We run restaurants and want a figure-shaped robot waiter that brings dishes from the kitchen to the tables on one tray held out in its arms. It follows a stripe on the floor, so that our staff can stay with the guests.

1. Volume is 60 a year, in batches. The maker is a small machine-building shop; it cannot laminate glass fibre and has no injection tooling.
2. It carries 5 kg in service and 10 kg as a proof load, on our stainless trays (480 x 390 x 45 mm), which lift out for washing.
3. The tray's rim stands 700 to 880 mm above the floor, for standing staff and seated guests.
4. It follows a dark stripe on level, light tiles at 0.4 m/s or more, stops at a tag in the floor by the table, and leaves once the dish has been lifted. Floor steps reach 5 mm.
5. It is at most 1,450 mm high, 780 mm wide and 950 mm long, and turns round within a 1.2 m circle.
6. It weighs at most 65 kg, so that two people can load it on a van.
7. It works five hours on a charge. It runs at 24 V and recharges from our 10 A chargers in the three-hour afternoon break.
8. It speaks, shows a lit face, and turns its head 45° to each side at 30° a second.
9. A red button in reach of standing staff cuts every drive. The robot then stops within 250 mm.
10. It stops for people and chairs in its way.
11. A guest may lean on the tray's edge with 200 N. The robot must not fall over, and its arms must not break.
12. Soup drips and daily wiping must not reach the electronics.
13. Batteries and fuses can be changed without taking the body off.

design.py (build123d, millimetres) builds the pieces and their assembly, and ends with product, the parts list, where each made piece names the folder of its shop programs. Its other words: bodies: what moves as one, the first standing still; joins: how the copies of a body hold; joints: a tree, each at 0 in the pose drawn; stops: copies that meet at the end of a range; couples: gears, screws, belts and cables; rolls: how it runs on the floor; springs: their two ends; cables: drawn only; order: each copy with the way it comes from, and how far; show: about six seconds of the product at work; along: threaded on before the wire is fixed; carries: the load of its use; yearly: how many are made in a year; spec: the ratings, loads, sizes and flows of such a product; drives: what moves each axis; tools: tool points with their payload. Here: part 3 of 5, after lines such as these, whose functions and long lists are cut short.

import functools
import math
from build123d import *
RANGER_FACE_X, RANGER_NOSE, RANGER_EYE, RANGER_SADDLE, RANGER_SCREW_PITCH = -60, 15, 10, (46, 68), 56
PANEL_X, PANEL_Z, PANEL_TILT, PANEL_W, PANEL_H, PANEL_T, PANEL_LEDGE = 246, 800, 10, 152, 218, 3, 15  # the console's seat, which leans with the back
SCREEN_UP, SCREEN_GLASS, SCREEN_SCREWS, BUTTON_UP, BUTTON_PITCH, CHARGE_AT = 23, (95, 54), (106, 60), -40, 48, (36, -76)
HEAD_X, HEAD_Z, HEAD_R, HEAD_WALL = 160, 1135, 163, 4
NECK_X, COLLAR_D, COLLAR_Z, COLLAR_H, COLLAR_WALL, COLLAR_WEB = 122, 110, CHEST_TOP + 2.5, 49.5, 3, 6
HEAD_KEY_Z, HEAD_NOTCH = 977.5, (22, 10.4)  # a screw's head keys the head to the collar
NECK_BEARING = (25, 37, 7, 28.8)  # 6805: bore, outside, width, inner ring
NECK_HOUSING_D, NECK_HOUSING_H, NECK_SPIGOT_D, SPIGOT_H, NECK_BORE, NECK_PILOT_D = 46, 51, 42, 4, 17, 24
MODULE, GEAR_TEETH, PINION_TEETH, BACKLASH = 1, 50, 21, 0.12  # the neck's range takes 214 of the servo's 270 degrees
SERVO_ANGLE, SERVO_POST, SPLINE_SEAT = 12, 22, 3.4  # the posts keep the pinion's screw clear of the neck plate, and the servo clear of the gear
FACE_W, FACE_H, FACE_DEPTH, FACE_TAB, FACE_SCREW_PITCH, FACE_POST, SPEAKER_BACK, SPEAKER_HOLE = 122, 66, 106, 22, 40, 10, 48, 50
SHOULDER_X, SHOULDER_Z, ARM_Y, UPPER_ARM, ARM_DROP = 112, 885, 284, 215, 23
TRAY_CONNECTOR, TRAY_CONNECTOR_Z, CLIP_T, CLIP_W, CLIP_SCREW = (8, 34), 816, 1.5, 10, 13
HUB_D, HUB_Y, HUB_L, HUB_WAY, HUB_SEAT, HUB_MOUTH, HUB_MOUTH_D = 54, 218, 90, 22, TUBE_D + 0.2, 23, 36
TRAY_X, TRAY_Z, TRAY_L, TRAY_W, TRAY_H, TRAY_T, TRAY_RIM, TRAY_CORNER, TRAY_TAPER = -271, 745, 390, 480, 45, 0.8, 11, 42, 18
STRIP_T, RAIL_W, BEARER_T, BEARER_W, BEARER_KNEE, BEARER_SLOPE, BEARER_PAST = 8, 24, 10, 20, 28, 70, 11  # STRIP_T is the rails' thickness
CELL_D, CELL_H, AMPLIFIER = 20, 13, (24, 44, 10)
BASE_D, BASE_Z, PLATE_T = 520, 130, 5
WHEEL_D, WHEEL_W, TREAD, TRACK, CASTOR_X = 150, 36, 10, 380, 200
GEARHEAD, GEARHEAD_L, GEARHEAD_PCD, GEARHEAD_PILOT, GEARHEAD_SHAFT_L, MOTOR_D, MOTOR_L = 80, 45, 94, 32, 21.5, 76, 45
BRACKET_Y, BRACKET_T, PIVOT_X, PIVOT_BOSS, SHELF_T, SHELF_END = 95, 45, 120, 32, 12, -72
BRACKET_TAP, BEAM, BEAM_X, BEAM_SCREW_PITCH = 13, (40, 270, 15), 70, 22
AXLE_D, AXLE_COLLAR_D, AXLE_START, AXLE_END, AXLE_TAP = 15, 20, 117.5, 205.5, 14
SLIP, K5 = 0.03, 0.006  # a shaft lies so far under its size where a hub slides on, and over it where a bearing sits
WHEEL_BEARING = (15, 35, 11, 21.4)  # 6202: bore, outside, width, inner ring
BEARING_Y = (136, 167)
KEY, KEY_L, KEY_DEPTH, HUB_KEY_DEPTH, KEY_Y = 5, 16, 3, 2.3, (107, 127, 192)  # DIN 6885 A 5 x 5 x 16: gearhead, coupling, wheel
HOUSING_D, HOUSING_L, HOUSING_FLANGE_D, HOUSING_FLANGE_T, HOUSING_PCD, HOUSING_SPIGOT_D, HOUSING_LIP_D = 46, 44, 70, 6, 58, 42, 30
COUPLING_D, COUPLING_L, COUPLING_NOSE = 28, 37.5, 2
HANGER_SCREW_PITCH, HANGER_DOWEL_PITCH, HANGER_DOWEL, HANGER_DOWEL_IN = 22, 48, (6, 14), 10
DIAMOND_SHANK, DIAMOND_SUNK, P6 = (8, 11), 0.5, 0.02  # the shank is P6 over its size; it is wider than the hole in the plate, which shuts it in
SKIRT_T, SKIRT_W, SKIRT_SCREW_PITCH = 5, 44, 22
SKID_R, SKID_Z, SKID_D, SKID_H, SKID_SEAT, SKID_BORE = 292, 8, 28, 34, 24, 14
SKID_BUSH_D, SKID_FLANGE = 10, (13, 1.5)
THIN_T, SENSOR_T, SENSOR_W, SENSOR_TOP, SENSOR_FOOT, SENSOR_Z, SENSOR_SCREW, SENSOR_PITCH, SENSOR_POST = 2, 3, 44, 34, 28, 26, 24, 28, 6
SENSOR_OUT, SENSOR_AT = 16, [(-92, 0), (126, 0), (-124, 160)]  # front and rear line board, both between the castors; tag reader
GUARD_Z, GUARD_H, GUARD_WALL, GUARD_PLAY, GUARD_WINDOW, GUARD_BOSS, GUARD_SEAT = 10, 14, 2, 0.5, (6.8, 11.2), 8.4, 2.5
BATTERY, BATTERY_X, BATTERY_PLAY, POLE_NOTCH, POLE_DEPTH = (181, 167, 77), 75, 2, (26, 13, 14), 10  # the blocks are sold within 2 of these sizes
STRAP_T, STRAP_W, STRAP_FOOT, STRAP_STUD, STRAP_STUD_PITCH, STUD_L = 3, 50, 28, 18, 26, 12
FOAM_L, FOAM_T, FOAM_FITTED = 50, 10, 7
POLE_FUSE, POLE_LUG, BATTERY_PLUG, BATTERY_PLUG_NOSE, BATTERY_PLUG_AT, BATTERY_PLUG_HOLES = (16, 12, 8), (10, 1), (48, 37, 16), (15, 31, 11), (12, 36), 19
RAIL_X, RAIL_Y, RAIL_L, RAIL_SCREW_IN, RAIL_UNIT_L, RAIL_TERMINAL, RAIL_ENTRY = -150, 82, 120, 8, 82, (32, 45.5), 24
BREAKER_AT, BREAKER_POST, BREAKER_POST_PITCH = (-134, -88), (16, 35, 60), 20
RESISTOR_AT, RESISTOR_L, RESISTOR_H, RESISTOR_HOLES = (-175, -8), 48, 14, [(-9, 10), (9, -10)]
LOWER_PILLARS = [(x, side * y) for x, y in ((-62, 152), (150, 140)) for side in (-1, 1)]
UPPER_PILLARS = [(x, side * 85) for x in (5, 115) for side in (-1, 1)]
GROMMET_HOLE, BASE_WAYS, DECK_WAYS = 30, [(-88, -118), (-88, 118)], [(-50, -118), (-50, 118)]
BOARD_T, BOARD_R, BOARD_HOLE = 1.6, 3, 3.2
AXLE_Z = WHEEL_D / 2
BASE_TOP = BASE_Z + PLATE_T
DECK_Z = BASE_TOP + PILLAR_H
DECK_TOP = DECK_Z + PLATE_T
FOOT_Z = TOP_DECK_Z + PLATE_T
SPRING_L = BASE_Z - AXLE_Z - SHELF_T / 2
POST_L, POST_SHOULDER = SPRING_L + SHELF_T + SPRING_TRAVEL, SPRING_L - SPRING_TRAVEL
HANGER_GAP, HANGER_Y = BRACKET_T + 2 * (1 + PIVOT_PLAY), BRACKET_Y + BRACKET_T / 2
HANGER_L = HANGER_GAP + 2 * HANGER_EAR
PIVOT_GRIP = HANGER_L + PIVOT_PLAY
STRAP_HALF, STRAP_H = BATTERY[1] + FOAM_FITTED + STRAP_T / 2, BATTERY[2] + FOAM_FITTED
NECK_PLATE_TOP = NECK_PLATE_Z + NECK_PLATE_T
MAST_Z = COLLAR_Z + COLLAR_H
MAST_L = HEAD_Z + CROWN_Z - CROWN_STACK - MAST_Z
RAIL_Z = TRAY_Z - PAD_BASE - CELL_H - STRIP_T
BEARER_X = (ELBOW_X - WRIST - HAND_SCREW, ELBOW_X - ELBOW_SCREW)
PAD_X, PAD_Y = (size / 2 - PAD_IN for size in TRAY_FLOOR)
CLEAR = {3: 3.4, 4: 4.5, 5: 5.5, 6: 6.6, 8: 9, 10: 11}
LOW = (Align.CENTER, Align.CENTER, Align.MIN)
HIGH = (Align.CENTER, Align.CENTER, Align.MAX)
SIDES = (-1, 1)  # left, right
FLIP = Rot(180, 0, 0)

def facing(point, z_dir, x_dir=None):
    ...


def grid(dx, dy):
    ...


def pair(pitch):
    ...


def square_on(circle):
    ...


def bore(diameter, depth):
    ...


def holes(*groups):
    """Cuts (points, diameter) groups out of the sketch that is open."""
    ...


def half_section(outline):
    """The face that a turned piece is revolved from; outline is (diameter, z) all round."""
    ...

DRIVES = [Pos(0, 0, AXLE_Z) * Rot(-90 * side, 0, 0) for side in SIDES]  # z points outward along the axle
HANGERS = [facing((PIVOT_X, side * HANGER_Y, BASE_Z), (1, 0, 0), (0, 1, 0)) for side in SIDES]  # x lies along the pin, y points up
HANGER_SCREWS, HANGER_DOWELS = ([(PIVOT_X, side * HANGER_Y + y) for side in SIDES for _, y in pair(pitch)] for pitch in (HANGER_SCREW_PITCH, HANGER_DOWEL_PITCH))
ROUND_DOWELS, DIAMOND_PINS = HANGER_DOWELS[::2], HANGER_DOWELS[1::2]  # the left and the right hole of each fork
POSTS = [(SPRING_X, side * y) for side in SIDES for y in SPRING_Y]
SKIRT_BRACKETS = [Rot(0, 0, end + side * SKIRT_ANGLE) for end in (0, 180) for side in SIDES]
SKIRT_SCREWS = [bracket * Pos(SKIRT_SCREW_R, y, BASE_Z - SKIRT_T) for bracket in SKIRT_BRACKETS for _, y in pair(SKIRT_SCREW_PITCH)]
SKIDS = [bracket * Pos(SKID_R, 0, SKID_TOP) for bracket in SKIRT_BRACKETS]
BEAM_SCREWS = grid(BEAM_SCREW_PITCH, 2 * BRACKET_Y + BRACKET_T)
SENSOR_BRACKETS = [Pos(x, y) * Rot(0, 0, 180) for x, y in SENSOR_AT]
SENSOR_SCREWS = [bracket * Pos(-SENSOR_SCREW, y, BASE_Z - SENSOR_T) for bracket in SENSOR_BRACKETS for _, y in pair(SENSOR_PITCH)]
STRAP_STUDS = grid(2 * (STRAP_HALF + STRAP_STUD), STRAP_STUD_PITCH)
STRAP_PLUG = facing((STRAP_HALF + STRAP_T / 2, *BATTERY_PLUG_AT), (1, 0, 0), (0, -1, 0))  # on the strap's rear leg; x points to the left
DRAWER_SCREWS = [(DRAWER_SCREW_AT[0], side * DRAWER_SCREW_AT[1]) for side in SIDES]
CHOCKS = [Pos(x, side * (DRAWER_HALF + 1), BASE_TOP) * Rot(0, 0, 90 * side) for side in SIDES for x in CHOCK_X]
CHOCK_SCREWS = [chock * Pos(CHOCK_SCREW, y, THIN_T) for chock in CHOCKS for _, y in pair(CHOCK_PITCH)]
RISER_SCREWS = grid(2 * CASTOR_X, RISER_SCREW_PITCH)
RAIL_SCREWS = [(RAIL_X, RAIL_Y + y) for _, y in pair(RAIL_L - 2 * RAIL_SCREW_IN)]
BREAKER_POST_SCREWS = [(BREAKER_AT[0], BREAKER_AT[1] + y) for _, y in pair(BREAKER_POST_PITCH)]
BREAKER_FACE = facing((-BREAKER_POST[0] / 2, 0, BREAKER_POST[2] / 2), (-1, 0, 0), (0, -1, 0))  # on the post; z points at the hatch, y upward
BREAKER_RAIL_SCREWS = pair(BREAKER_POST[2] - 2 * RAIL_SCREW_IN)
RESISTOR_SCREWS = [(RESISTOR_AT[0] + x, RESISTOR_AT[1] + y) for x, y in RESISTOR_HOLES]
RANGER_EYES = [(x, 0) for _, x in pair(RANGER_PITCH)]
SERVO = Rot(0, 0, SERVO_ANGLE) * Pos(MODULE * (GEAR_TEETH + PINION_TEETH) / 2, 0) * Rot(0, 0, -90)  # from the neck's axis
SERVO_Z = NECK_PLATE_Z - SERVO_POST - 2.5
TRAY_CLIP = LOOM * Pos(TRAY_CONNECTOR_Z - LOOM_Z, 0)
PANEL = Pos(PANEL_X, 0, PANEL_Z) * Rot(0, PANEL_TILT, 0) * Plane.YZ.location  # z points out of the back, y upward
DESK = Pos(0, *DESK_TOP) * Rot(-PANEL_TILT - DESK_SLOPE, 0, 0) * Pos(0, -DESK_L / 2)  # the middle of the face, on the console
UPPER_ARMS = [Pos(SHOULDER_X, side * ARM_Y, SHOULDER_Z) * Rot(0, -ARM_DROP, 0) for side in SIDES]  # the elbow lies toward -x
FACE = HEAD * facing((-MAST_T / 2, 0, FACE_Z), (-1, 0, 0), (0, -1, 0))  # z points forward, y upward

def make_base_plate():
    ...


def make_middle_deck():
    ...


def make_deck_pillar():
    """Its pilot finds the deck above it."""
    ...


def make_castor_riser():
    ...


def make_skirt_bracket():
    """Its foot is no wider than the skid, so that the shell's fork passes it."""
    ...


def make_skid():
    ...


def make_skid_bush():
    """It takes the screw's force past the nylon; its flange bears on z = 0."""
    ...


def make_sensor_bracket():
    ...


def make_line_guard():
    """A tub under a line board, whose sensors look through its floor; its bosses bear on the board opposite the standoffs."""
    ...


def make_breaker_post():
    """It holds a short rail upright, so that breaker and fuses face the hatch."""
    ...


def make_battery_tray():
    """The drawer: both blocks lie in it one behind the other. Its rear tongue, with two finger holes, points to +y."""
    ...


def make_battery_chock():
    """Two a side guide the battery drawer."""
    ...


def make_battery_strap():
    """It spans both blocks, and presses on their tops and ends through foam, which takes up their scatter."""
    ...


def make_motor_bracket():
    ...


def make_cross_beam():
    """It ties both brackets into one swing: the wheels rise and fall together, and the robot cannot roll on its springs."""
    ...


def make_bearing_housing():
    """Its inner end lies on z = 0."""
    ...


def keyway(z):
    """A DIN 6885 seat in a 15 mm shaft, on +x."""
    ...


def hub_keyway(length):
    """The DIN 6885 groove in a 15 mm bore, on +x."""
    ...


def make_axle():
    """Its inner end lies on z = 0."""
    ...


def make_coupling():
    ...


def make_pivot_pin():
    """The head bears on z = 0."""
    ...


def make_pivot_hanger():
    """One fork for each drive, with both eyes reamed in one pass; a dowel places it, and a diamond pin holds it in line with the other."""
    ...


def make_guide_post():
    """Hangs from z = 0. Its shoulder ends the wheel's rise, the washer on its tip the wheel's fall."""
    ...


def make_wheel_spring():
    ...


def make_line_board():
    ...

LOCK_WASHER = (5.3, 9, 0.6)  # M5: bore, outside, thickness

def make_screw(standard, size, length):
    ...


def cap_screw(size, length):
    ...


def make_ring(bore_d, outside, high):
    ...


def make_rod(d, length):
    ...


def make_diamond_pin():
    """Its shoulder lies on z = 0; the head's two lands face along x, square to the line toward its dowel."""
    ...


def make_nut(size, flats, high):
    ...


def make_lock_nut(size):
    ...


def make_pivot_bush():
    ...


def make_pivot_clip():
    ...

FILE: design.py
@functools.cache
def make_grommet(hole, panel):
    with BuildPart() as grommet:
        revolve(half_section([(hole - 6, -2), (hole, -2), (hole + 2, 0), (hole, 0), (hole, panel), (hole + 5, panel), (hole + 5, panel + 2), (hole - 6, panel + 2)]), Axis.Z)
    return grommet.part


# ---------------------------------------------------------------- catalogue units

CASTOR_D = 75  # wheel diameter
CASTOR_W = 25  # tread width
CASTOR_H = 100  # total height, floor to plate top
CASTOR_PL = 77  # plate length
CASTOR_PW = 67  # plate width
CASTOR_PT = 2.5  # plate thickness
CASTOR_HX = 61.5  # bolt holes apart, along the plate's length
CASTOR_HY = 51.5  # bolt holes apart, along its width
CASTOR_HOLE = 8.2  # bolt hole
CASTOR_OFF = 30  # axle behind the swivel axis
CASTOR_HUB = 32  # hub length, between the fork's legs
CASTOR_AXLE = 8  # axle bolt
CASTOR_T = 2.5  # fork sheet thickness
CASTOR_RACE = 50  # diameter of the swivel bearing
CASTOR_RH = 9  # height of the swivel bearing


def make_castor_plate():
    with BuildPart() as plate:
        with Locations((0, 0, -CASTOR_PT / 2)):
            Box(CASTOR_PL, CASTOR_PW, CASTOR_PT)
        fillet(plate.edges().filter_by(Axis.Z), 2.5 * CASTOR_PT)
        with GridLocations(CASTOR_HX, CASTOR_HY, 2, 2):
            Hole(CASTOR_HOLE / 2)
        with Locations((0, 0, -CASTOR_PT)):  # upper ball race
            Cone(0.36 * CASTOR_RACE, 0.46 * CASTOR_RACE, 0.45 * CASTOR_RH, rotation=(180, 0, 0), align=(Align.CENTER, Align.CENTER, Align.MIN))
        floor = CASTOR_PT + CASTOR_RH + CASTOR_T
        with Locations((0, 0, -floor / 2 - 0.2)):  # king pin, riveted under the fork
            Cylinder(CASTOR_AXLE / 2 + 1, floor + 0.4 - CASTOR_PT)
        with Locations((0, 0, -floor - 0.2)):
            Cone(0.8 * CASTOR_AXLE + 1, 0.6 * CASTOR_AXLE, 0.3 * CASTOR_AXLE, rotation=(180, 0, 0), align=(Align.CENTER, Align.CENTER, Align.MIN))
        Cylinder(0.8 * CASTOR_AXLE, CASTOR_PT, mode=Mode.SUBTRACT)  # the pin's head lies sunk in the plate
    return plate.part


def make_castor_fork():
    top, axle = -CASTOR_PT - CASTOR_RH, CASTOR_D / 2 - CASTOR_H
    with BuildPart() as fork:
        with BuildSketch(Plane.YZ):  # bent sheet: a crown and two legs
            with Locations((0, top - CASTOR_H)):
                RectangleRounded(CASTOR_HUB + 2 * CASTOR_T, 2 * CASTOR_H, 2.5 * CASTOR_T)
                RectangleRounded(CASTOR_HUB, 2 * CASTOR_H - 2 * CASTOR_T, 1.5 * CASTOR_T, mode=Mode.SUBTRACT)
        extrude(amount=2 * CASTOR_D, both=True)
        with BuildSketch(Plane.XZ):  # outline from the side
            with Locations((-CASTOR_OFF, axle)):
                Circle(1.3 * CASTOR_AXLE)
            with Locations((0, top - CASTOR_RH / 2)):
                Rectangle(CASTOR_RACE, CASTOR_RH)
            make_hull()
        extrude(amount=CASTOR_D, both=True, mode=Mode.INTERSECT)
        with Locations((0, 0, top)):  # lower ball race
            Cone(CASTOR_RACE / 2, 0.46 * CASTOR_RACE, 0.5 * CASTOR_RH, align=(Align.CENTER, Align.CENTER, Align.MIN))
        with Locations((0, 0, top)):
            Cylinder(CASTOR_AXLE / 2 + 1.1, 3 * CASTOR_RH, mode=Mode.SUBTRACT)
        with Locations(Location((-CASTOR_OFF, 0, axle), (90, 0, 0))):
            Cylinder(CASTOR_AXLE / 2, CASTOR_HUB + 2 * CASTOR_T + 1.6 * CASTOR_AXLE)
        for side in (-1, 1):  # bolt head and nut
            with BuildSketch(Plane((-CASTOR_OFF, side * (CASTOR_HUB / 2 + CASTOR_T), axle), (1, 0, 0), (0, side, 0))):
                RegularPolygon(0.8 * CASTOR_AXLE, 6, major_radius=False)
            extrude(amount=0.65 * CASTOR_AXLE)
    return fork.part


def make_castor_wheel():
    with BuildPart() as wheel:
        with Locations(Location((-CASTOR_OFF, 0, CASTOR_D / 2 - CASTOR_H), (90, 0, 0))):
            Cylinder(CASTOR_D / 2, CASTOR_W)
        fillet(wheel.edges().filter_by(GeomType.CIRCLE), 0.16 * CASTOR_W)
        for side in (-1, 1):
            with Locations(Location((-CASTOR_OFF, side * CASTOR_W / 2, CASTOR_D / 2 - CASTOR_H), (90, 0, 0))):
                Cylinder(0.38 * CASTOR_D, 0.06 * CASTOR_W, mode=Mode.SUBTRACT)  # the rim lies in from the tread
                Cylinder(0.33 * CASTOR_D, 0.6 * CASTOR_W, mode=Mode.SUBTRACT)
        with Locations(Location((-CASTOR_OFF, 0, CASTOR_D / 2 - CASTOR_H), (90, 0, 0))):
            Cylinder(0.9 * CASTOR_AXLE + 2, CASTOR_HUB - 0.4)
            Cylinder(CASTOR_AXLE / 2 + 0.1, 2 * CASTOR_HUB, mode=Mode.SUBTRACT)
    return wheel.part


SERVO_CL = 40.4  # case length
SERVO_W = 20  # case width
SERVO_EARS = 54.5  # length over the ears
SERVO_ET = 2.5  # ear thickness
SERVO_HX = 49.5  # pitch of the ear holes along the case
SERVO_HY = 10  # pitch of the ear holes across the case; 0 if one hole an ear
SERVO_HOLE = 4.4  # ear hole
SERVO_UP = 10  # case top above the ears' underside
SERVO_DOWN = 26.7  # case bottom below the ears' underside
SERVO_AX = 10.1  # output's axis from the nearer end of the case
SERVO_BOSS = 13  # collar round the output, diameter
SERVO_BH = 1.6  # collar's height
SERVO_GEAR = 10  # second round cover beside the collar, diameter
SERVO_SPLINE = 5.9  # output spline's outer diameter
SERVO_TEETH = 25  # spline teeth
SERVO_SH = 3.8  # spline's height above the collar
SERVO_SCREW = 3  # horn screw's thread
SERVO_WIRE = 1.3  # width of one wire in the flat lead


def make_servo_case():
    mid = SERVO_AX - SERVO_CL / 2
    with BuildPart() as case:
        with Locations((mid, 0, (SERVO_UP - SERVO_DOWN) / 2)):
            Box(SERVO_CL, SERVO_W, SERVO_UP + SERVO_DOWN)
        fillet(case.edges().filter_by(Axis.Z), SERVO_W * 0.05)
        for z in (SERVO_UP - 0.28 * (SERVO_UP + SERVO_DOWN) * 0.5, 0.25 * SERVO_UP - 0.75 * SERVO_DOWN):  # seams between lid, middle and floor
            with BuildSketch(Plane.XY.offset(z)):
                with Locations((mid, 0)):
                    Rectangle(SERVO_CL + 1, SERVO_W + 1)
                    Rectangle(SERVO_CL - 0.5, SERVO_W - 0.5, mode=Mode.SUBTRACT)
            extrude(amount=0.25, mode=Mode.SUBTRACT)
        with BuildSketch():
            with Locations((mid, 0)):
                RectangleRounded(SERVO_EARS, SERVO_W, SERVO_W * 0.08)
                with Locations(*[(x, y) for x in (-SERVO_HX / 2, SERVO_HX / 2) for y in (-SERVO_HY / 2, SERVO_HY / 2)]):
                    Circle(SERVO_HOLE / 2, mode=Mode.SUBTRACT)
        extrude(amount=SERVO_ET)
        with Locations((0, 0, SERVO_UP + SERVO_BH / 2)):
            Cylinder(SERVO_BOSS / 2, SERVO_BH)
        with Locations((-SERVO_BOSS / 2 - SERVO_GEAR * 0.15, 0, SERVO_UP + SERVO_BH / 2)):
            Cylinder(SERVO_GEAR / 2, SERVO_BH)
        with Locations((0, 0, SERVO_UP + SERVO_BH)):
            Hole(SERVO_SPLINE / 2 + 0.2, 2)
        with Locations((SERVO_AX, 0, 4 - SERVO_DOWN)):
            Box(3, 3 * SERVO_WIRE + 0.6, SERVO_WIRE + 0.6, mode=Mode.SUBTRACT)  # where the lead comes out
    return case.part


def make_servo_output():
    low, top = SERVO_UP + SERVO_BH - 2, SERVO_UP + SERVO_BH + SERVO_SH
    with BuildPart() as output:
        with Locations((0, 0, (low + top) / 2)):
            Cylinder(SERVO_SPLINE / 2, top - low)
        with Locations((0, 0, top - SERVO_SH / 2 + 0.2)):
            with PolarLocations(SERVO_SPLINE / 2, SERVO_TEETH):
                Box(0.1 * SERVO_SPLINE, 1.3 * SERVO_SPLINE / SERVO_TEETH, SERVO_SH - 0.4, mode=Mode.SUBTRACT)  # between the teeth
        with Locations((0, 0, top)):
            Hole(SERVO_SCREW / 2, SERVO_SH + 1)
    return output.part


STOP_D = 22  # threaded body in the hole
STOP_COLLAR = 29.5  # collar diameter
STOP_COLLAR_H = 11  # collar height
STOP_HEAD = 40  # mushroom head diameter
STOP_HEAD_H = 19  # head height
STOP_RISE = 39  # head's top above the panel, without a key
STOP_TRAVEL = 5  # travel to the latch
STOP_KEY_D = 0  # lock barrel in the head, 0 for twist release
STOP_PANEL = 2  # panel thickness that it is drawn for
STOP_MAX_PANEL = 5  # thickest panel
STOP_NUT = 29  # fixing ring diameter
STOP_NUT_H = 6  # fixing ring height
STOP_DEEP = 47  # depth behind the panel's front, without solder tabs
STOP_BLOCK_W = 10  # width of one contact block
STOP_BLOCK_L = 38  # length of the contact blocks
STOP_BLOCKS = 2  # contact blocks side by side
STOP_SCREW = 5.5  # head of a terminal screw, turned from behind (0: solder tabs)
STOP_TERM_W = 0  # solder tab's width (0: screw terminals)
STOP_TERM_T = 0  # solder tab's thickness
STOP_TERM_L = 0  # solder tab's length


def make_stop_body():
    with BuildPart() as body:
        Cylinder(STOP_COLLAR / 2, STOP_COLLAR_H, align=(Align.CENTER, Align.CENTER, Align.MIN))
        fillet(body.edges().group_by(Axis.Z)[-1], 1.2)
        Cylinder(STOP_D / 2, STOP_MAX_PANEL + STOP_NUT_H + 2, rotation=(180, 0, 0), align=(Align.CENTER, Align.CENTER, Align.MIN))
        with Locations((0, 0, STOP_COLLAR_H)):
            Cylinder(0.41 * STOP_D + 0.15, 2 * STOP_TRAVEL + 2, mode=Mode.SUBTRACT)  # the head's stem slides here
    return body.part


def make_stop_head():
    with BuildPart() as head:
        with Locations((0, 0, STOP_RISE - STOP_HEAD_H / 2)):
            Cylinder(STOP_HEAD / 2, STOP_HEAD_H)
        fillet(head.edges().group_by(Axis.Z)[-1], 0.5 * STOP_HEAD_H)
        fillet(head.edges().group_by(Axis.Z)[0], 1.5)
        with Locations((0, 0, STOP_COLLAR_H - 0.8)):
            Cylinder(0.41 * STOP_D, STOP_RISE - STOP_COLLAR_H - 2, align=(Align.CENTER, Align.CENTER, Align.MIN))
        if STOP_KEY_D:
            with Locations((0, 0, STOP_RISE - 1)):
                Cylinder(STOP_KEY_D / 2, 5, align=(Align.CENTER, Align.CENTER, Align.MIN))
            with Locations((0, 0, STOP_RISE + 4)):
                Box(2, 0.55 * STOP_KEY_D, 6, mode=Mode.SUBTRACT)  # keyway
        else:
            with BuildSketch(Plane.XY.offset(STOP_RISE)):  # arrows that show the way to turn
                for a in (0, 120, 240):
                    SlotArc(CenterArc((0, 0), 0.19 * STOP_HEAD, a, 60), 0.035 * STOP_HEAD)
                    with Locations(Location((0.19 * STOP_HEAD * math.cos(math.radians(a)), 0.19 * STOP_HEAD * math.sin(math.radians(a)), 0), (0, 0, a + 30))):
                        RegularPolygon(0.07 * STOP_HEAD, 3)
            extrude(amount=-0.7, mode=Mode.SUBTRACT)
    return head.part


def make_stop_nut():
    with BuildPart() as nut:
        with Locations((0, 0, -STOP_PANEL - STOP_NUT_H / 2)):
            Cylinder(STOP_NUT / 2, STOP_NUT_H)
            with PolarLocations(STOP_NUT / 2, 12):
                Cylinder(0.05 * STOP_NUT, STOP_NUT_H, mode=Mode.SUBTRACT)
            Cylinder(STOP_D / 2, STOP_NUT_H, mode=Mode.SUBTRACT)
    return nut.part

def make_stop_contacts():
    top = -STOP_MAX_PANEL - STOP_NUT_H - 2
    with BuildPart() as contacts:
        with Locations((0, 0, top - 3)):
            Box(STOP_COLLAR, STOP_COLLAR, 6)  # coupling on the body's end
        fillet(contacts.edges().filter_by(Axis.Z), 2)
        with Locations((0, 0, (top - 6 - STOP_DEEP) / 2)):
            with GridLocations(STOP_BLOCK_W, 0, STOP_BLOCKS, 1):
                Box(STOP_BLOCK_W - 0.3, STOP_BLOCK_L, STOP_DEEP + top - 6)
        if STOP_SCREW:
            with GridLocations(STOP_BLOCK_W, STOP_BLOCK_L, STOP_BLOCKS, 2):
                with Locations((0, 0, 8 - STOP_DEEP)):
                    Box(4.5, 12, 4.5, mode=Mode.SUBTRACT)  # the wire goes in at the block's end
            with GridLocations(STOP_BLOCK_W, STOP_BLOCK_L - 10, STOP_BLOCKS, 2):
                with Locations((0, 0, -STOP_DEEP)):
                    Cylinder(STOP_SCREW / 2 + 0.5, 6, mode=Mode.SUBTRACT)
                with Locations((0, 0, 2.2 - STOP_DEEP)):
                    Cylinder(STOP_SCREW / 2, 2.4)  # terminal screw, sunk
                with Locations((0, 0, 1 - STOP_DEEP)):
                    Box(STOP_SCREW, 1, 1.6, mode=Mode.SUBTRACT)
        else:
            with Locations((0, 0, -STOP_DEEP - STOP_TERM_L / 2)):
                with GridLocations(STOP_BLOCK_W, STOP_BLOCK_L - 1.6 * STOP_TERM_W, STOP_BLOCKS, 2):
                    Box(STOP_TERM_W, STOP_TERM_T, STOP_TERM_L)
    return contacts.part


PUSH_BARREL = 22  # barrel thread, major diameter
PUSH_HEAD = 25  # head diameter
PUSH_HEAD_H = 2.2  # head height
PUSH_BUTTON = 17  # button diameter
PUSH_RAISE = 0.3  # how far the button stands above the head
PUSH_TRAVEL = 3  # button travel
PUSH_THREAD_L = 16  # threaded length behind the panel's front
PUSH_DEPTH = 30  # depth behind the panel's front, without the tabs
PUSH_TABS = [[-5.5, 0], [0, 0], [5.5, 0], [0, -5.5], [0, 5.5]]  # tabs' places, x and y
PUSH_TAB_L = 7  # tab length
PUSH_NUT = 25  # nut across flats
PUSH_PANEL = 2  # panel thickness for which the nut is drawn
PUSH_RING = [19.4]  # diameter of the light ring, on lit sizes


def make_push_body():
    with BuildPart() as body:
        with Locations((0, 0, PUSH_HEAD_H / 2)):
            Cylinder(PUSH_HEAD / 2, PUSH_HEAD_H)
        chamfer(body.edges().sort_by(Axis.Z)[-1], 0.8)
        with Locations((0, 0, -PUSH_THREAD_L / 2)):
            Cylinder(PUSH_BARREL / 2, PUSH_THREAD_L)
        with Locations((0, 0, -PUSH_DEPTH / 2)):
            Cylinder(PUSH_BARREL / 2 - 1, PUSH_DEPTH)  # plastic switch block
        with Locations(*[(x, y, -PUSH_DEPTH - PUSH_TAB_L / 2) for x, y in PUSH_TABS]):
            Box(0.5, 2.2 if PUSH_BARREL < 14 else 2.8, PUSH_TAB_L)
        with Locations(*[Location((x, y, -PUSH_DEPTH - PUSH_TAB_L + 2), (0, 90, 0)) for x, y in PUSH_TABS]):
            Cylinder(0.6, 1, mode=Mode.SUBTRACT)
        for ring in PUSH_RING:  # light ring round the button
            with Locations((0, 0, PUSH_HEAD_H)):
                Cylinder(ring / 2, 0.5, mode=Mode.SUBTRACT)
        with Locations((0, 0, PUSH_HEAD_H - 2.6 - PUSH_TRAVEL)):
            Cylinder(PUSH_BUTTON / 2 + 0.1, 9, align=(Align.CENTER, Align.CENTER, Align.MIN), mode=Mode.SUBTRACT)
    return body.part


def make_push_button():
    with BuildPart() as button:
        with Locations((0, 0, PUSH_HEAD_H - 2.5)):
            Cylinder(PUSH_BUTTON / 2, 2.5 + PUSH_RAISE, align=(Align.CENTER, Align.CENTER, Align.MIN))
        fillet(button.edges().sort_by(Axis.Z)[-1], 0.25)
    return button.part


def make_push_nut():
    with BuildPart() as nut:
        with BuildSketch(Plane.XY.offset(-PUSH_PANEL)):
            RegularPolygon(PUSH_NUT / 2, 6, major_radius=False)
            Circle(PUSH_BARREL / 2 + 0.04, mode=Mode.SUBTRACT)
        extrude(amount=-3)
    return nut.part


SOCKET_RING = 3  # pins on the circle
SOCKET_MID = 0  # pins in the middle, 0 or 1
SOCKET_PC = 11  # pins' circle
SOCKET_PIND = 2.5  # pin diameter
SOCKET_THREAD = 20  # thread, pitch 1 mm
SOCKET_FRONT = 13  # from the panel's back to the front end
SOCKET_FLANGE = 24  # flange diameter
SOCKET_FT = 2.5  # flange thickness
SOCKET_REAR = 20  # diameter behind the flange
SOCKET_BACK = 8.5  # from the panel's back to the insert's end
SOCKET_CUP = 5  # length of the solder cups
SOCKET_L = 26.5  # length overall
SOCKET_INSIDE = 17  # bore for the plug
SOCKET_NUT = 23  # nut across flats
SOCKET_NUTT = 2  # nut thickness


def make_socket_shell():
    with BuildPart() as shell:
        with BuildSketch(Plane.XY.offset(-SOCKET_BACK)):
            Circle(SOCKET_REAR / 2)
        extrude(amount=SOCKET_BACK)
        with BuildSketch(Plane.XY.offset(-SOCKET_FT)):
            Circle(SOCKET_FLANGE / 2)
        extrude(amount=SOCKET_FT)
        with BuildSketch():
            Circle(SOCKET_THREAD / 2)
        extrude(amount=SOCKET_FRONT)
        chamfer(shell.faces().sort_by(Axis.Z)[-1].edges(), 0.4)
        Cylinder(SOCKET_INSIDE / 2, 3 * SOCKET_L, mode=Mode.SUBTRACT)
        with Locations((0, SOCKET_INSIDE / 2, 0)):  # the slot for the plug's key
            Box(2.2, 1.2, SOCKET_FRONT + 1, align=(Align.CENTER, Align.CENTER, Align.MIN), mode=Mode.SUBTRACT)
    return shell.part


def make_socket_insert():
    with BuildPart() as insert:
        with Locations((0, 0, -SOCKET_BACK)):
            Cylinder(SOCKET_INSIDE / 2, SOCKET_BACK + 1, align=(Align.CENTER, Align.CENTER, Align.MIN))
        with PolarLocations(SOCKET_PC / 2, SOCKET_RING, start_angle=90 + 180 / SOCKET_RING):
            Cylinder(SOCKET_PIND / 2 + 0.03, 3 * SOCKET_L, mode=Mode.SUBTRACT)
        if SOCKET_MID:
            Cylinder(SOCKET_PIND / 2 + 0.03, 3 * SOCKET_L, mode=Mode.SUBTRACT)
    return insert.part


def make_socket_pins():
    with BuildPart() as pins:
        with BuildSketch(Plane.XY.offset(-SOCKET_BACK - SOCKET_CUP)) as ends:
            with PolarLocations(SOCKET_PC / 2, SOCKET_RING, start_angle=90 + 180 / SOCKET_RING):
                Circle(SOCKET_PIND / 2)
            if SOCKET_MID:
                Circle(SOCKET_PIND / 2)
        extrude(amount=SOCKET_L - 2)
        chamfer(pins.faces().group_by(Axis.Z)[-1].edges(), 0.2 * SOCKET_PIND)
        with BuildSketch(Plane.XY.offset(-SOCKET_BACK - SOCKET_CUP)):  # hollow ends for the solder
            with PolarLocations(SOCKET_PC / 2, SOCKET_RING, start_angle=90 + 180 / SOCKET_RING):
                Circle(0.32 * SOCKET_PIND)
            if SOCKET_MID:
                Circle(0.32 * SOCKET_PIND)
        extrude(amount=SOCKET_CUP - 0.5, mode=Mode.SUBTRACT)
    return pins.part


def make_socket_nut():
    with BuildPart() as nut:
        with BuildSketch(Plane.XY.offset(2)):
            RegularPolygon(SOCKET_NUT / 2, 6, major_radius=False)
            Circle(SOCKET_THREAD / 2 + 0.04, mode=Mode.SUBTRACT)
        extrude(amount=SOCKET_NUTT)
    return nut.part


SPEAKER_D = 57  # outside diameter
SPEAKER_H = 17  # depth over all
SPEAKER_RIM = 3.5  # width of the gasket on the rim
SPEAKER_RIM_H = 1  # gasket thickness
SPEAKER_TRAY = 9  # basket depth, rim to floor
SPEAKER_FLOOR = 45  # diameter of the basket's floor
SPEAKER_CUP = 29  # magnet cup diameter
SPEAKER_VENT = 6  # diameter of the vents in the floor


def make_speaker_basket():
    a, b, g = SPEAKER_D / 2 - SPEAKER_RIM - 0.8, SPEAKER_FLOOR / 2, -SPEAKER_RIM_H
    with BuildPart() as basket:
        with BuildSketch(Plane.XZ):  # 0.5 mm sheet, pressed to a tray with a flat rim
            with BuildLine():
                Polyline((0, -SPEAKER_TRAY), (b, -SPEAKER_TRAY), (a, g), (SPEAKER_D / 2, g), (SPEAKER_D / 2, g - 0.5), (a + 0.5, g - 0.5), (b + 0.4, -SPEAKER_TRAY - 0.5), (0, -SPEAKER_TRAY - 0.5), close=True)
            make_face()
        revolve(axis=Axis.Z)
        with PolarLocations((SPEAKER_CUP + SPEAKER_FLOOR) / 4, 6):
            Cylinder(SPEAKER_VENT / 2, 100, mode=Mode.SUBTRACT)
        with Locations((0, 0, -SPEAKER_H)):
            Cylinder(SPEAKER_CUP / 2, SPEAKER_H - SPEAKER_TRAY, align=(Align.CENTER, Align.CENTER, Align.MIN))  # the magnet in its cup
        fillet(basket.edges().group_by(Axis.Z)[0], 0.5)
    return basket.part


def make_speaker_cone():
    a, g, c = SPEAKER_D / 2 - SPEAKER_RIM, -SPEAKER_RIM_H, SPEAKER_CUP * 0.36
    roll, low = 0.07 * SPEAKER_D, -SPEAKER_TRAY + 0.6
    with BuildPart() as cone:
        with BuildSketch(Plane.XZ):  # rim, roll, cone and dome: one curve drawn twice, 0.25 mm apart
            with BuildLine():
                for up in (0, 0.25):
                    Line((a - 0.02, g + up), (a - 0.8, g + up))
                    ThreePointArc((a - 0.8, g + up), (a - 0.8 - roll / 2, g + up + 0.1 * roll), (a - 0.8 - roll, g + up))
                    Line((a - 0.8 - roll, g + up), (c, low + up))
                    ThreePointArc((c, low + up), (c / 2, low + up + 0.19 * c), (0, low + up + 0.25 * c))
                Line((a - 0.02, g), (a - 0.02, g + 0.25))
                Line((0, low + 0.25 * c), (0, low + 0.25 * c + 0.25))
            make_face()
        revolve(axis=Axis.Z)
    return cone.part


def make_speaker_gasket():
    with BuildPart() as gasket:
        Cylinder(SPEAKER_D / 2, SPEAKER_RIM_H, align=(Align.CENTER, Align.CENTER, Align.MAX))
        Cylinder(SPEAKER_D / 2 - SPEAKER_RIM, SPEAKER_RIM_H, align=(Align.CENTER, Align.CENTER, Align.MAX), mode=Mode.SUBTRACT)
    return gasket.part


def make_speaker_terminals():
    wide = (SPEAKER_FLOOR - SPEAKER_CUP) / 2 - 0.6
    with BuildPart() as terminals:
        with Locations((0, -(SPEAKER_FLOOR + SPEAKER_CUP) / 4, -SPEAKER_TRAY - 0.5)):
            Box(SPEAKER_CUP * 0.38, wide, 0.6, align=(Align.CENTER, Align.CENTER, Align.MAX))
        with Locations((-SPEAKER_CUP * 0.1, -(SPEAKER_FLOOR + SPEAKER_CUP) / 4, -SPEAKER_TRAY - 1.1), (SPEAKER_CUP * 0.1, -(SPEAKER_FLOOR + SPEAKER_CUP) / 4, -SPEAKER_TRAY - 1.1)):
            Cylinder(min(wide, SPEAKER_CUP * 0.2) * 0.4, 0.2, align=(Align.CENTER, Align.CENTER, Align.MAX))  # solder
    return terminals.part


def make_key():
    with BuildPart() as key:
        with BuildSketch():
            SlotOverall(KEY_L, KEY)
        extrude(amount=KEY)
        chamfer(key.faces().sort_by(Axis.Z)[0].edges() + key.faces().sort_by(Axis.Z)[-1].edges(), 0.3)
    return key.part


@functools.cache
def make_standoff(length):
    """M3, 5.5 across flats, with a 6 mm stud below z = 0."""
    with BuildPart() as standoff:
        Cylinder(3.25, length, align=LOW)
        chamfer(standoff.edges().filter_by(GeomType.CIRCLE), 0.44)
        with BuildSketch():
            RegularPolygon(5.5 / 2, 6, major_radius=False, rotation=30)
        extrude(amount=length, mode=Mode.INTERSECT)
        with Locations((0, 0, length)):
            bore(3, standoff_depth(length))
        revolve(half_section([(0, 0), (2.35, 0), (2.35, -0.75), (3, -0.75), (3, -5.7), (2.4, -6), (0, -6)]), Axis.Z)
    return standoff.part


def standoff_depth(length):
    return min(length - 1.5, 6)


# ---------------------------------------------------------------- other bought units

def make_gearmotor():
    """The gearhead's face lies on z = 0."""
    with BuildPart() as motor:
        with BuildSketch():
            RectangleRounded(GEARHEAD, GEARHEAD, 5)
            holes((square_on(GEARHEAD_PCD), CLEAR[5]))
        extrude(amount=-GEARHEAD_L)
        with Locations((0, 0, -GEARHEAD_L)):
            Cylinder(MOTOR_D / 2, MOTOR_L, align=HIGH)
        fillet(motor.faces().sort_by(Axis.Z)[0].edges(), 4)
        with Locations(facing((-MOTOR_D / 2 + 2, 0, -GEARHEAD_L - 15), (-1, 0, 0))):
            Cylinder(7, 8, align=LOW)  # the lead's outlet
        Cylinder(GEARHEAD_PILOT / 2 - 0.02, 3, align=LOW)
        with Locations((0, 0, 3)):
            bore(AXLE_D + 0.05, 25)
    return motor.part


def make_gearmotor_shaft():
    with BuildPart() as shaft:
        with Locations((0, 0, GEARHEAD_SHAFT_L)):
            Cylinder((AXLE_D - SLIP) / 2, GEARHEAD_SHAFT_L + 21.9, align=HIGH)
        chamfer(shaft.edges().sort_by(Axis.Z)[-1], 0.5)
        keyway(KEY_Y[0] - BRACKET_Y)
    return shaft.part


WHEEL_NOSE = BEARING_Y[1] + WHEEL_BEARING[2]


def make_wheel_centre():
    """The nose that bears on the outer bearing lies on z = 0."""
    rim, (inner, outer), end = WHEEL_D - 2 * TREAD, (TRACK / 2 + y - WHEEL_NOSE for _, y in pair(WHEEL_W)), AXLE_END + 0.5 - WHEEL_NOSE
    with BuildPart() as centre:
        revolve(half_section([(AXLE_D, 0), (WHEEL_BEARING[3], 0), (WHEEL_BEARING[3], 3), (32, 3), (32, 9), (rim - 12, 9), (rim - 10, inner), (rim, inner), (rim, outer),
                              (rim - 10, outer), (rim - 12, 16), (32, 16), (30, end), (AXLE_D, end)]), Axis.Z)
        hub_keyway(end)
        with PolarLocations(40, 6):
            Hole(12)
    return centre.part


def make_wheel_tyre():
    with BuildPart() as tyre:
        Cylinder(WHEEL_D / 2, WHEEL_W)
        fillet(tyre.edges().filter_by(GeomType.CIRCLE), 5)
        Hole(WHEEL_D / 2 - TREAD)
    return tyre.part


POLES = [facing((side * (BATTERY[0] / 2 - 12), BATTERY[1] / 2 - POLE_NOTCH[1], BATTERY[2] - POLE_NOTCH[2] / 2), (0, 1, 0), (side, 0, 0)) for side in SIDES]  # plus, minus; x points outward


def make_battery():
    """Lies on its side, with its M5 poles sunk in the end toward +y."""
    with BuildPart() as battery:
        Box(*BATTERY, align=LOW)
        fillet(battery.edges(), 3)
        with Locations(*POLES):
            Box(POLE_NOTCH[0], POLE_NOTCH[2], POLE_NOTCH[1], align=LOW, mode=Mode.SUBTRACT)
            bore(5, POLE_DEPTH)
    return battery.part


def make_pole_fuse():
    """It is bolted straight on the plus pole; the lead leaves toward +x."""
    with BuildPart() as fuse:
        Box(*POLE_FUSE, align=LOW)
        fillet(fuse.edges().filter_by(Axis.Z), 2)
        Hole(CLEAR[5] / 2)
    return fuse.part


def make_pole_lug():
    d, thick = POLE_LUG
    with BuildPart() as lug:
        Cylinder(d / 2, thick, align=LOW)
        Box(d, 5, thick, align=(Align.MIN, Align.CENTER, Align.MIN))
        with Locations((d, 0)):
            Box(d / 2 - 0.5, 6, 6, align=(Align.MAX, Align.CENTER, Align.MIN))  # the crimp
        Hole(CLEAR[5] / 2)
    return lug.part


def make_battery_foam():
    """As it is sold; it is stuck on at z = 0."""
    with BuildPart() as foam:
        Box(FOAM_L, STRAP_W, FOAM_T, align=LOW)
    return foam.part


def make_battery_socket():
    """Lies on z = 0; its mouth is toward +x."""
    with BuildPart() as socket:
        with Locations((-4, 0)):
            Box(*BATTERY_PLUG, align=LOW)
        fillet(socket.edges().filter_by(Axis.X), 2)
        with Locations((BATTERY_PLUG[0] / 2 - 4, 0, BATTERY_PLUG[2] / 2)):
            Box(*[size + 0.2 for size in BATTERY_PLUG_NOSE], align=(Align.MAX, Align.CENTER, Align.CENTER), mode=Mode.SUBTRACT)
        with Locations((0, 0, BATTERY_PLUG[2])), Locations(*pair(BATTERY_PLUG_HOLES)):
            CounterBoreHole(CLEAR[3] / 2, 6.5 / 2, STRAP_T)
    return socket.part


def make_battery_plug():
    """Its shoulder lies on x = 0."""
    with BuildPart() as plug:
        Box(BATTERY_PLUG[0] - BATTERY_PLUG_NOSE[0], *BATTERY_PLUG[1:], align=(Align.MIN, Align.CENTER, Align.CENTER))
        fillet(plug.edges().filter_by(Axis.X), 2)
        Box(*BATTERY_PLUG_NOSE, align=(Align.MAX, Align.CENTER, Align.CENTER))
    return plug.part


def make_power_rail(length):
    """EN 60715 top hat, 35 x 7.5, along y."""
    with BuildPart() as rail:
        with BuildSketch(Plane.XZ):
            half = [(13.5, 0), (13.5, 6.5), (17.5, 6.5), (17.5, 7.5), (12.5, 7.5), (12.5, 1)]
            Polygon(*half, *[(-x, z) for x, z in reversed(half)], align=None)
        extrude(amount=length / 2, both=True)
        with Locations(*pair(length - 2 * RAIL_SCREW_IN)):
            Hole(CLEAR[5] / 2)
    return rail.part


@functools.cache
def make_rail_unit(width, high, ways=1, screwed=False, lever=False):
    """A modular device of DIN 43880, clipped on the rail's flanges, with so many ways at each end. Wires push in at its shoulders, or go in at its ends and are screwed."""
    with BuildPart() as unit:
        with Locations((0, 0, 3.5)):
            Box(RAIL_UNIT_L, width - 0.4, 42, align=LOW)
            Box(45, width - 0.4, high - 3.5, align=LOW)
            Box(35, width, 4, align=LOW, mode=Mode.SUBTRACT)
        with Locations(*[(side * 17.3, 0, 6.4) for side in SIDES]):
            Box(0.8, width - 0.4, 2.9, align=HIGH)  # the hooks
        with Locations(*[(side * RAIL_TERMINAL[0], 0, RAIL_TERMINAL[1]) for side in SIDES]), GridLocations(0, width / ways, 1, ways):
            bore(7, 5)
        if screwed:
            with Locations(*[(side * RAIL_UNIT_L / 2, 0, RAIL_ENTRY) for side in SIDES]):
                Box(12, 7, 11, mode=Mode.SUBTRACT)
        if lever:
            with Locations(Pos(-6, 0, high) * Rot(0, -35, 0)):
                Box(5, 13, 22)
    return unit.part


@functools.cache
def make_flanged_box(length, width, high, pitch, sockets):
    """A cased electronic unit with a screw lug at each end, and a row of sockets in its lid."""
    with BuildPart() as box:
        with BuildSketch():
            RectangleRounded(pitch + 10, 20, 3)
            holes(([(side * pitch / 2, 0) for side in SIDES], CLEAR[4]))
        extrude(amount=2)
        with BuildSketch():
            RectangleRounded(length, width, 3)
        extrude(amount=high)
        with Locations((0, 0, high)), GridLocations(length / sockets, 0, sockets, 1):
            Box(13, 11, 4, align=LOW)
            with Locations((0, 0, 4)):
                Box(10, 8, 3, align=HIGH, mode=Mode.SUBTRACT)
    return box.part


def make_tag_reader():
    with BuildPart() as reader:
        with BuildSketch(), Locations((6, 0)):
            RectangleRounded(40, 60, 5)
        extrude(amount=-12)
        with Locations(*pair(SENSOR_PITCH)):
            bore(3, 8)
    return reader.part


def make_brake_resistor():
    with BuildPart() as resistor:
        with BuildSketch():
            RectangleRounded(28, 28, 2)
            holes((RESISTOR_HOLES, CLEAR[3]))
        extrude(amount=2)
        Box(28, 13, RESISTOR_H, align=LOW)
        with Locations(Pos(0, 0, RESISTOR_H / 2) * Rot(0, 90, 0)):
            Cylinder(1.2, RESISTOR_L)  # its two terminals
    return resistor.part


def make_ranger():
    """The case's front lies on z = 0; the transducers stand one above the other along x."""
    with BuildPart() as ranger:
        with BuildSketch():
            RectangleRounded(52, 26, 3)
        extrude(amount=-8)
        with BuildSketch():
            RectangleRounded(12, RANGER_SCREW_PITCH + 10, 3)
            holes((pair(RANGER_SCREW_PITCH), CLEAR[3]))
        extrude(amount=-2)
        with Locations(*RANGER_EYES):
            Cylinder(RANGER_EYE / 2, RANGER_NOSE, align=LOW)
    return ranger.part


def make_load_cell():
    """Tapped M4 at both ends; the load goes in at the boss on top."""
    with BuildPart() as cell:
        revolve(half_section([(0, 0), (CELL_D, 0), (CELL_D, CELL_H - 1.5), (13, CELL_H - 1.5), (13, CELL_H), (0, CELL_H)]), Axis.Z)
        with Locations(FLIP, Pos(0, 0, CELL_H)):
            bore(4, 6)
    return cell.part


def make_tray_amplifier():
    with BuildPart() as amplifier:
        with BuildSketch():
            RectangleRounded(*AMPLIFIER[:2], 3)
        extrude(amount=AMPLIFIER[2])
        with Locations(FLIP):
            bore(4, 5)
    return amplifier.part


def make_loom_socket(size, nose, pitch):
    """Stands on z = 0, with a screw lug at each end."""
    with BuildPart() as socket:
        with BuildSketch():
            RectangleRounded(pitch + 10, 16, 3)
            holes(([(side * pitch / 2, 0) for side in SIDES], 4))
        extrude(amount=2)
        with BuildSketch():
            RectangleRounded(*size[:2], 3)
        extrude(amount=size[2])
        with Locations((0, 0, size[2])):
            Box(nose[0] + 0.2, nose[1] + 0.2, nose[2], align=HIGH, mode=Mode.SUBTRACT)
    return socket.part


def make_loom_plug(size, nose):
    """Its shoulder lies on z = 0."""
    with BuildPart() as hood:
        with BuildSketch():
            RectangleRounded(*size[:2], 3)
        extrude(amount=size[2])
        fillet(hood.faces().sort_by(Axis.Z)[-1].edges(), 2)
        Box(*nose, align=HIGH)
    return hood.part


def make_touch_screen():
    """Seats behind the panel at z = 0."""
    with BuildPart() as screen:
        with BuildSketch():
            RectangleRounded(116, 70, 3)
        extrude(amount=-16)
        with BuildSketch():
            RectangleRounded(*SCREEN_GLASS, 1.5)
        extrude(amount=PANEL_T)
        with Locations(*grid(*SCREEN_SCREWS)):
            bore(3, 7)
    return screen.part


# ---------------------------------------------------------------- assembly

CASTORS = [Pos(side * CASTOR_X, 0, CASTOR_H) * Rot(0, 0, 180) for side in SIDES]  # front, rear; both trail toward +x
CASTOR_AXLES = [castor * Pos(-CASTOR_OFF, 0, CASTOR_D / 2 - CASTOR_H) for castor in CASTORS]
CROSS_BEAM = Pos(BEAM_X, 0, AXLE_Z - PIVOT_BOSS / 2 - BEAM[2])
DRAWER = Pos(BATTERY_X, 0, BASE_TOP + THIN_T)  # the middle of its floor
BATTERIES = [DRAWER * Rot(0, 0, -90 * end) * Pos(0, BATTERY[1] / 2) for end in SIDES]  # front, rear; their poles face away from each other
PLUS_POLES, MINUS_POLES = ([battery * pole for battery in BATTERIES] for pole in POLES)
FOAMS = [DRAWER * place for end in SIDES for place in (Pos(end * (BATTERY[1] - FOAM_L / 2 - 4), 0, STRAP_H) * FLIP, facing((end * (STRAP_HALF - STRAP_T / 2), 0, BATTERY[2] / 2), (-end, 0, 0), (0, 0, 1)))]
PACK_SOCKET = DRAWER * STRAP_PLUG
PACK_PLUG = PACK_SOCKET * Pos(BATTERY_PLUG[0] / 2 - 4, 0, BATTERY_PLUG[2] / 2)
POWER_RAIL = Pos(RAIL_X, RAIL_Y, BASE_TOP)
BREAKER_RAIL = Pos(*BREAKER_AT, BASE_TOP) * BREAKER_FACE
CHARGE_FUSE_Y, BREAKER_Y, FUSE_Y, CONTACTOR_Y, DIODE_Y, TERMINALS_Y = 16, -2, -20, -27, 0, 27  # along their rails
SENSOR_FEET = [bracket * Pos(SENSOR_OUT, 0, SENSOR_Z) for bracket in SENSOR_BRACKETS]
LINE_BOARDS = [foot * Pos(0, 0, -SENSOR_POST) * FLIP for foot in SENSOR_FEET[:2]]  # the sensors look down
LINE_GUARDS = [bracket * Pos(SENSOR_OUT, 0, GUARD_Z) for bracket in SENSOR_BRACKETS[:2]]
NECK = Pos(NECK_X, 0)
HEAD_KEY = NECK * facing((0, 0, HEAD_KEY_Z), (1, 0, 0), (0, 0, 1))
NECK_BEARING_Z = (NECK_PLATE_TOP - SPIGOT_H, NECK_PLATE_TOP + NECK_HOUSING_H - NECK_BEARING[2])
SERVO_PLACE = NECK * Pos(0, 0, SERVO_Z) * SERVO
PINION = SERVO_PLACE * Pos(0, 0, SERVO_UP + SERVO_BH + SERVO_SH - SPLINE_SEAT)
PINION_TURN = SERVO_ANGLE * GEAR_TEETH / PINION_TEETH + 270 + 180 / PINION_TEETH  # a gap meets the gear's tooth
HUBS = [arm * facing((0, side * (HUB_Y - ARM_Y), 0), (0, side, 0), (-side, 0, 0)) for arm, side in zip(UPPER_ARMS, SIDES)]
PANEL_BACK = PANEL * DESK
PANEL_FACE = PANEL_BACK * Pos(0, 0, PANEL_T)
STOP = PANEL_FACE * Pos(0, BUTTON_UP) * Rot(0, 0, 90)  # its wires go in from the sides
CONTROLS = [PANEL_FACE * Pos(side * BUTTON_PITCH, BUTTON_UP) for side in SIDES]  # power, reset
CHARGE = PANEL * Pos(*CHARGE_AT)
MAST_TOP = Pos(HEAD_X, 0, MAST_Z + MAST_L)
SPEAKERS = [FACE * Pos(side * (FACE_W - THIN_T) / 2, 0, SPEAKER_BACK) * Rot(0, 90 * side, 0) for side in SIDES]
BEARER_SCREWS = [Pos(x, y, RAIL_Z - BEARER_T) for x in BEARER_X for _, y in pair(2 * PAD_Y)]
CELLS = [Pos(TRAY_X + i * PAD_X, j * PAD_Y, RAIL_Z + STRIP_T) for i, j in ((1, 1), (-1, 1), (-1, -1), (1, -1))]
PADS = [cell * Pos(0, 0, CELL_H) * Rot(0, 0, 90 * k) for k, cell in enumerate(CELLS)]
CONNECTOR = TRAY_CLIP * Pos(0, 0, TRAY_CONNECTOR[0] / 2 + CLIP_T) * Rot(-90, 0, 0) * Pos(0, 0, -TRAY_CONNECTOR[1] / 2)  # z points to the left


def outward(*distances):
    """Places on both axles, at these distances from the middle."""
    return [drive * Pos(0, 0, y) for drive in DRIVES for y in distances]


def level(points, z):
    return [Pos(x, y, z) for x, y in points]


def spread(places, piece):
    return [place * piece for place in places]


def within(frames, points, z=0):
    return [frame * Pos(x, y, z) for frame in frames for x, y in points]


def turned(places):
    return [place * FLIP for place in places]


if __name__ == "__main__":
    assembly = Compound(children=[
        Pos(0, 0, BASE_Z) * make_base_plate(),  # Base plate-1
        *spread(level(BASE_WAYS, BASE_Z) + level(DECK_WAYS, DECK_Z), make_grommet(GROMMET_HOLE, PLATE_T)),  # Grommet
        *spread(CASTORS, make_castor_riser()),  # Castor riser
        *spread(level(RISER_SCREWS, BASE_TOP), make_screw("ISO10642", 6, 20)),  # Riser screw
        *spread([castor * Rot(0, 0, 90) for castor in CASTORS], make_castor_plate()),  # Castor plate
        *spread(CASTORS, make_castor_fork()),  # Castor fork
        *spread(CASTORS, make_castor_wheel()),  # Castor wheel
        *spread(turned(within(CASTORS, grid(CASTOR_HY, CASTOR_HX), -CASTOR_PT)), cap_screw(8, 20)),  # Castor screw
        *spread(SKIRT_BRACKETS, make_skirt_bracket()),  # Skirt bracket
        *spread(turned(SKIRT_SCREWS), make_ring(*LOCK_WASHER)),  # Skirt washer
        *spread(within(turned(SKIRT_SCREWS), [(0, 0)], LOCK_WASHER[2]), cap_screw(5, 10)),  # Skirt screw
        *spread(within(SKIDS, [(0, 0)], -SKID_H), make_skid()),  # Skid
        *spread(within(SKIDS, [(0, 0)], -SKID_SEAT), make_skid_bush()),  # Skid bush
        *spread(turned(within(SKIDS, [(0, 0)], -SKID_SEAT - SKID_FLANGE[1])), cap_screw(6, 40)),  # Skid screw
        *spread(within(SKIDS, [(0, 0)], SKIRT_T), make_lock_nut(6)),  # Skid nut

        *spread(outward(BRACKET_Y), make_motor_bracket()),  # Motor bracket
        *spread([drive * Pos(PIVOT_X, 0, BRACKET_Y) * end for drive in DRIVES for end in (FLIP, Pos(0, 0, BRACKET_T))], make_pivot_bush()),  # Pivot bush
        *spread(outward(BRACKET_Y), make_gearmotor()),  # Gearmotor
        *spread(outward(BRACKET_Y), make_gearmotor_shaft()),  # Gearmotor shaft
        *spread(turned(within(DRIVES, square_on(GEARHEAD_PCD), BRACKET_Y - GEARHEAD_L)), cap_screw(5, 55)),  # Gearmotor screw
        *spread(outward(BEARING_Y[0] - COUPLING_L), make_coupling()),  # Coupling
        *spread([place * Pos(AXLE_D / 2 - KEY_DEPTH, 0) * Rot(0, 90, 0) for place in outward(*KEY_Y)], make_key()),  # Key
        *spread(outward(AXLE_START), make_axle()),  # Axle
        *spread(outward(*BEARING_Y), make_ring(AXLE_D, WHEEL_BEARING[3], WHEEL_BEARING[2])),  # Wheel bearing inner ring
        *spread(outward(*BEARING_Y), make_ring(WHEEL_BEARING[3] + 0.2, *WHEEL_BEARING[1:3])),  # Wheel bearing outer ring
        *spread(outward(BEARING_Y[0]), make_bearing_housing()),  # Bearing housing
        *spread(within(DRIVES, square_on(HOUSING_PCD), BRACKET_Y + BRACKET_T + HOUSING_FLANGE_T), cap_screw(5, 16)),  # Housing screw
        *spread(outward(WHEEL_NOSE), make_wheel_centre()),  # Wheel centre
        *spread(outward(TRACK / 2), make_wheel_tyre()),  # Wheel tyre
        *spread(outward(AXLE_END + 0.5), make_ring(6.4, 25, 1.5)),  # Wheel washer
        *spread(outward(AXLE_END + 2), cap_screw(6, 14)),  # Wheel screw
        *spread(HANGERS, make_pivot_hanger()),  # Pivot hanger
        *spread(level(ROUND_DOWELS, BASE_Z - HANGER_DOWEL_IN), make_rod(*HANGER_DOWEL)),  # Hanger dowel
        *spread(level(DIAMOND_PINS, BASE_Z - DIAMOND_SUNK), make_diamond_pin()),  # Hanger diamond pin
        *spread(level(HANGER_SCREWS, BASE_TOP), cap_screw(6, 20)),  # Hanger screw
        *spread(within(DRIVES, [(PIVOT_X, 0)], HANGER_Y + HANGER_L / 2), make_pivot_pin()),  # Pivot pin
        *spread(within(DRIVES, [(PIVOT_X, 0)], HANGER_Y + HANGER_L / 2 - PIVOT_GRIP - 1.12), make_pivot_clip()),  # Pivot clip
        *spread(level(POSTS, BASE_Z), make_guide_post()),  # Guide post
        *spread(level(POSTS, BASE_TOP), cap_screw(6, 16)),  # Post screw
        *spread(level(POSTS, BASE_Z - SPRING_L), make_wheel_spring()),  # Wheel spring
        *spread(level(POSTS, BASE_Z - POST_L - 1), make_ring(5.3, 15, 1)),  # Stop washer
        *spread(turned(level(POSTS, BASE_Z - POST_L - 1)), cap_screw(5, 10)),  # Stop screw
        CROSS_BEAM * make_cross_beam(),  # Cross beam-1
        *spread(turned(within([CROSS_BEAM], BEAM_SCREWS)), cap_screw(8, 35)),  # Beam screw

        *spread(SENSOR_BRACKETS, make_sensor_bracket()),  # Sensor bracket
        *spread(turned(SENSOR_SCREWS), make_ring(*LOCK_WASHER)),  # Sensor washer
        *spread(within(turned(SENSOR_SCREWS), [(0, 0)], LOCK_WASHER[2]), cap_screw(5, 8)),  # Sensor screw
        *spread(turned(within(SENSOR_FEET[:2], pair(SENSOR_PITCH))), make_standoff(SENSOR_POST)),  # Line standoff
        *spread(within(SENSOR_FEET[:2], pair(SENSOR_PITCH), SENSOR_T), make_nut(3, 5.5, 2.4)),  # Line nut
        *spread(LINE_BOARDS, make_line_board()),  # Line board
        *spread(LINE_GUARDS, make_line_guard()),  # Line guard
        *spread(within(LINE_BOARDS, pair(SENSOR_PITCH), BOARD_T + GUARD_SEAT), make_screw("ISO7045", 3, 8)),  # Line screw

        SENSOR_FEET[2] * make_tag_reader(),  # Tag reader-1
        *spread(within(SENSOR_FEET[2:], pair(SENSOR_PITCH), SENSOR_T), make_screw("ISO7045", 3, 8)),  # Reader screw

        DRAWER * Pos(0, 0, -THIN_T) * Rot(0, 0, -90) * make_battery_tray(),  # Battery tray-1
        *spread(BATTERIES, make_battery()),  # Battery
        *spread(PLUS_POLES, make_pole_fuse()),  # Pole fuse
        *spread(within(PLUS_POLES, [(0, 0)], POLE_FUSE[2]), cap_screw(5, 16)),  # Pole fuse screw
        *spread(MINUS_POLES, make_pole_lug()),  # Pole lug
        *spread(within(MINUS_POLES, [(0, 0)], POLE_LUG[1]), cap_screw(5, 8)),  # Pole lug screw
        DRAWER * make_battery_strap(),  # Battery strap-1
        *spread(FOAMS, make_battery_foam()),  # Battery foam
        *spread(within([DRAWER], STRAP_STUDS, -THIN_T), make_rod(5, STUD_L)),  # Strap stud
        *spread(within([DRAWER], STRAP_STUDS, STRAP_T), make_nut(5, 8, 4.7)),  # Strap nut
        PACK_SOCKET * make_battery_socket(),  # Battery socket-1
        *spread(within([PACK_SOCKET], pair(BATTERY_PLUG_HOLES), BATTERY_PLUG[2] - STRAP_T), make_screw("ISO7045", 3, 16)),  # Battery socket screw
        PACK_PLUG * make_battery_plug(),  # Battery plug-1
        *spread(level(DRAWER_SCREWS, BASE_TOP + THIN_T), cap_screw(5, 8)),  # Drawer screw
        *spread(CHOCKS, make_battery_chock()),  # Battery chock
        *spread(CHOCK_SCREWS, cap_screw(5, 8)),  # Chock screw
        POWER_RAIL * make_power_rail(RAIL_L),  # Power rail-1
        *spread(level(RAIL_SCREWS, BASE_TOP + 1), cap_screw(5, 8)),  # Power rail screw
        POWER_RAIL * Pos(0, CONTACTOR_Y) * make_rail_unit(36, 66, 3),  # Contactor-1
        POWER_RAIL * Pos(0, DIODE_Y) * make_rail_unit(18, 56),  # Charge diode-1
        POWER_RAIL * Pos(0, TERMINALS_Y) * make_rail_unit(36, 50, 4),  # Terminal block-1
        Pos(*BREAKER_AT, BASE_TOP) * make_breaker_post(),  # Breaker post-1
        *spread(turned(level(BREAKER_POST_SCREWS, BASE_Z)), cap_screw(5, 16)),  # Breaker post screw
        BREAKER_RAIL * make_power_rail(BREAKER_POST[2]),  # Breaker rail-1
        *spread(within([BREAKER_RAIL], BREAKER_RAIL_SCREWS, 1), cap_screw(5, 10)),  # Breaker rail screw
        BREAKER_RAIL * Pos(0, BREAKER_Y) * make_rail_unit(18, 68, screwed=True, lever=True),  # Breaker-1
        BREAKER_RAIL * Pos(0, FUSE_Y) * make_rail_unit(18, 62, screwed=True),  # Fuse holder-1
        BREAKER_RAIL * Pos(0, CHARGE_FUSE_Y) * make_rail_unit(18, 62, screwed=True),  # Charge fuse holder-1
        Pos(*RESISTOR_AT, BASE_TOP) * make_brake_resistor(),  # Brake resistor-1
        *spread(level(RESISTOR_SCREWS, BASE_TOP + 2), make_screw("ISO7045", 3, 6)),  # Resistor screw

        *spread(level(LOWER_PILLARS, BASE_TOP) + level(UPPER_PILLARS, DECK_TOP), make_deck_pillar()),  # Deck pillar
        *spread(turned(level(LOWER_PILLARS, BASE_Z) + level(UPPER_PILLARS, DECK_Z)), cap_screw(8, 20)),  # Pillar screw
        *spread(level(LOWER_PILLARS, DECK_TOP) + level(UPPER_PILLARS, FOOT_Z), make_ring(8.4, 16, 1.6)),  # Deck washer
        *spread(level(LOWER_PILLARS, DECK_TOP + 1.6) + level(UPPER_PILLARS, FOOT_Z + 1.6), cap_screw(8, 20)),  # Deck screw
        Pos(0, 0, DECK_Z) * make_middle_deck(),  # Middle deck-1
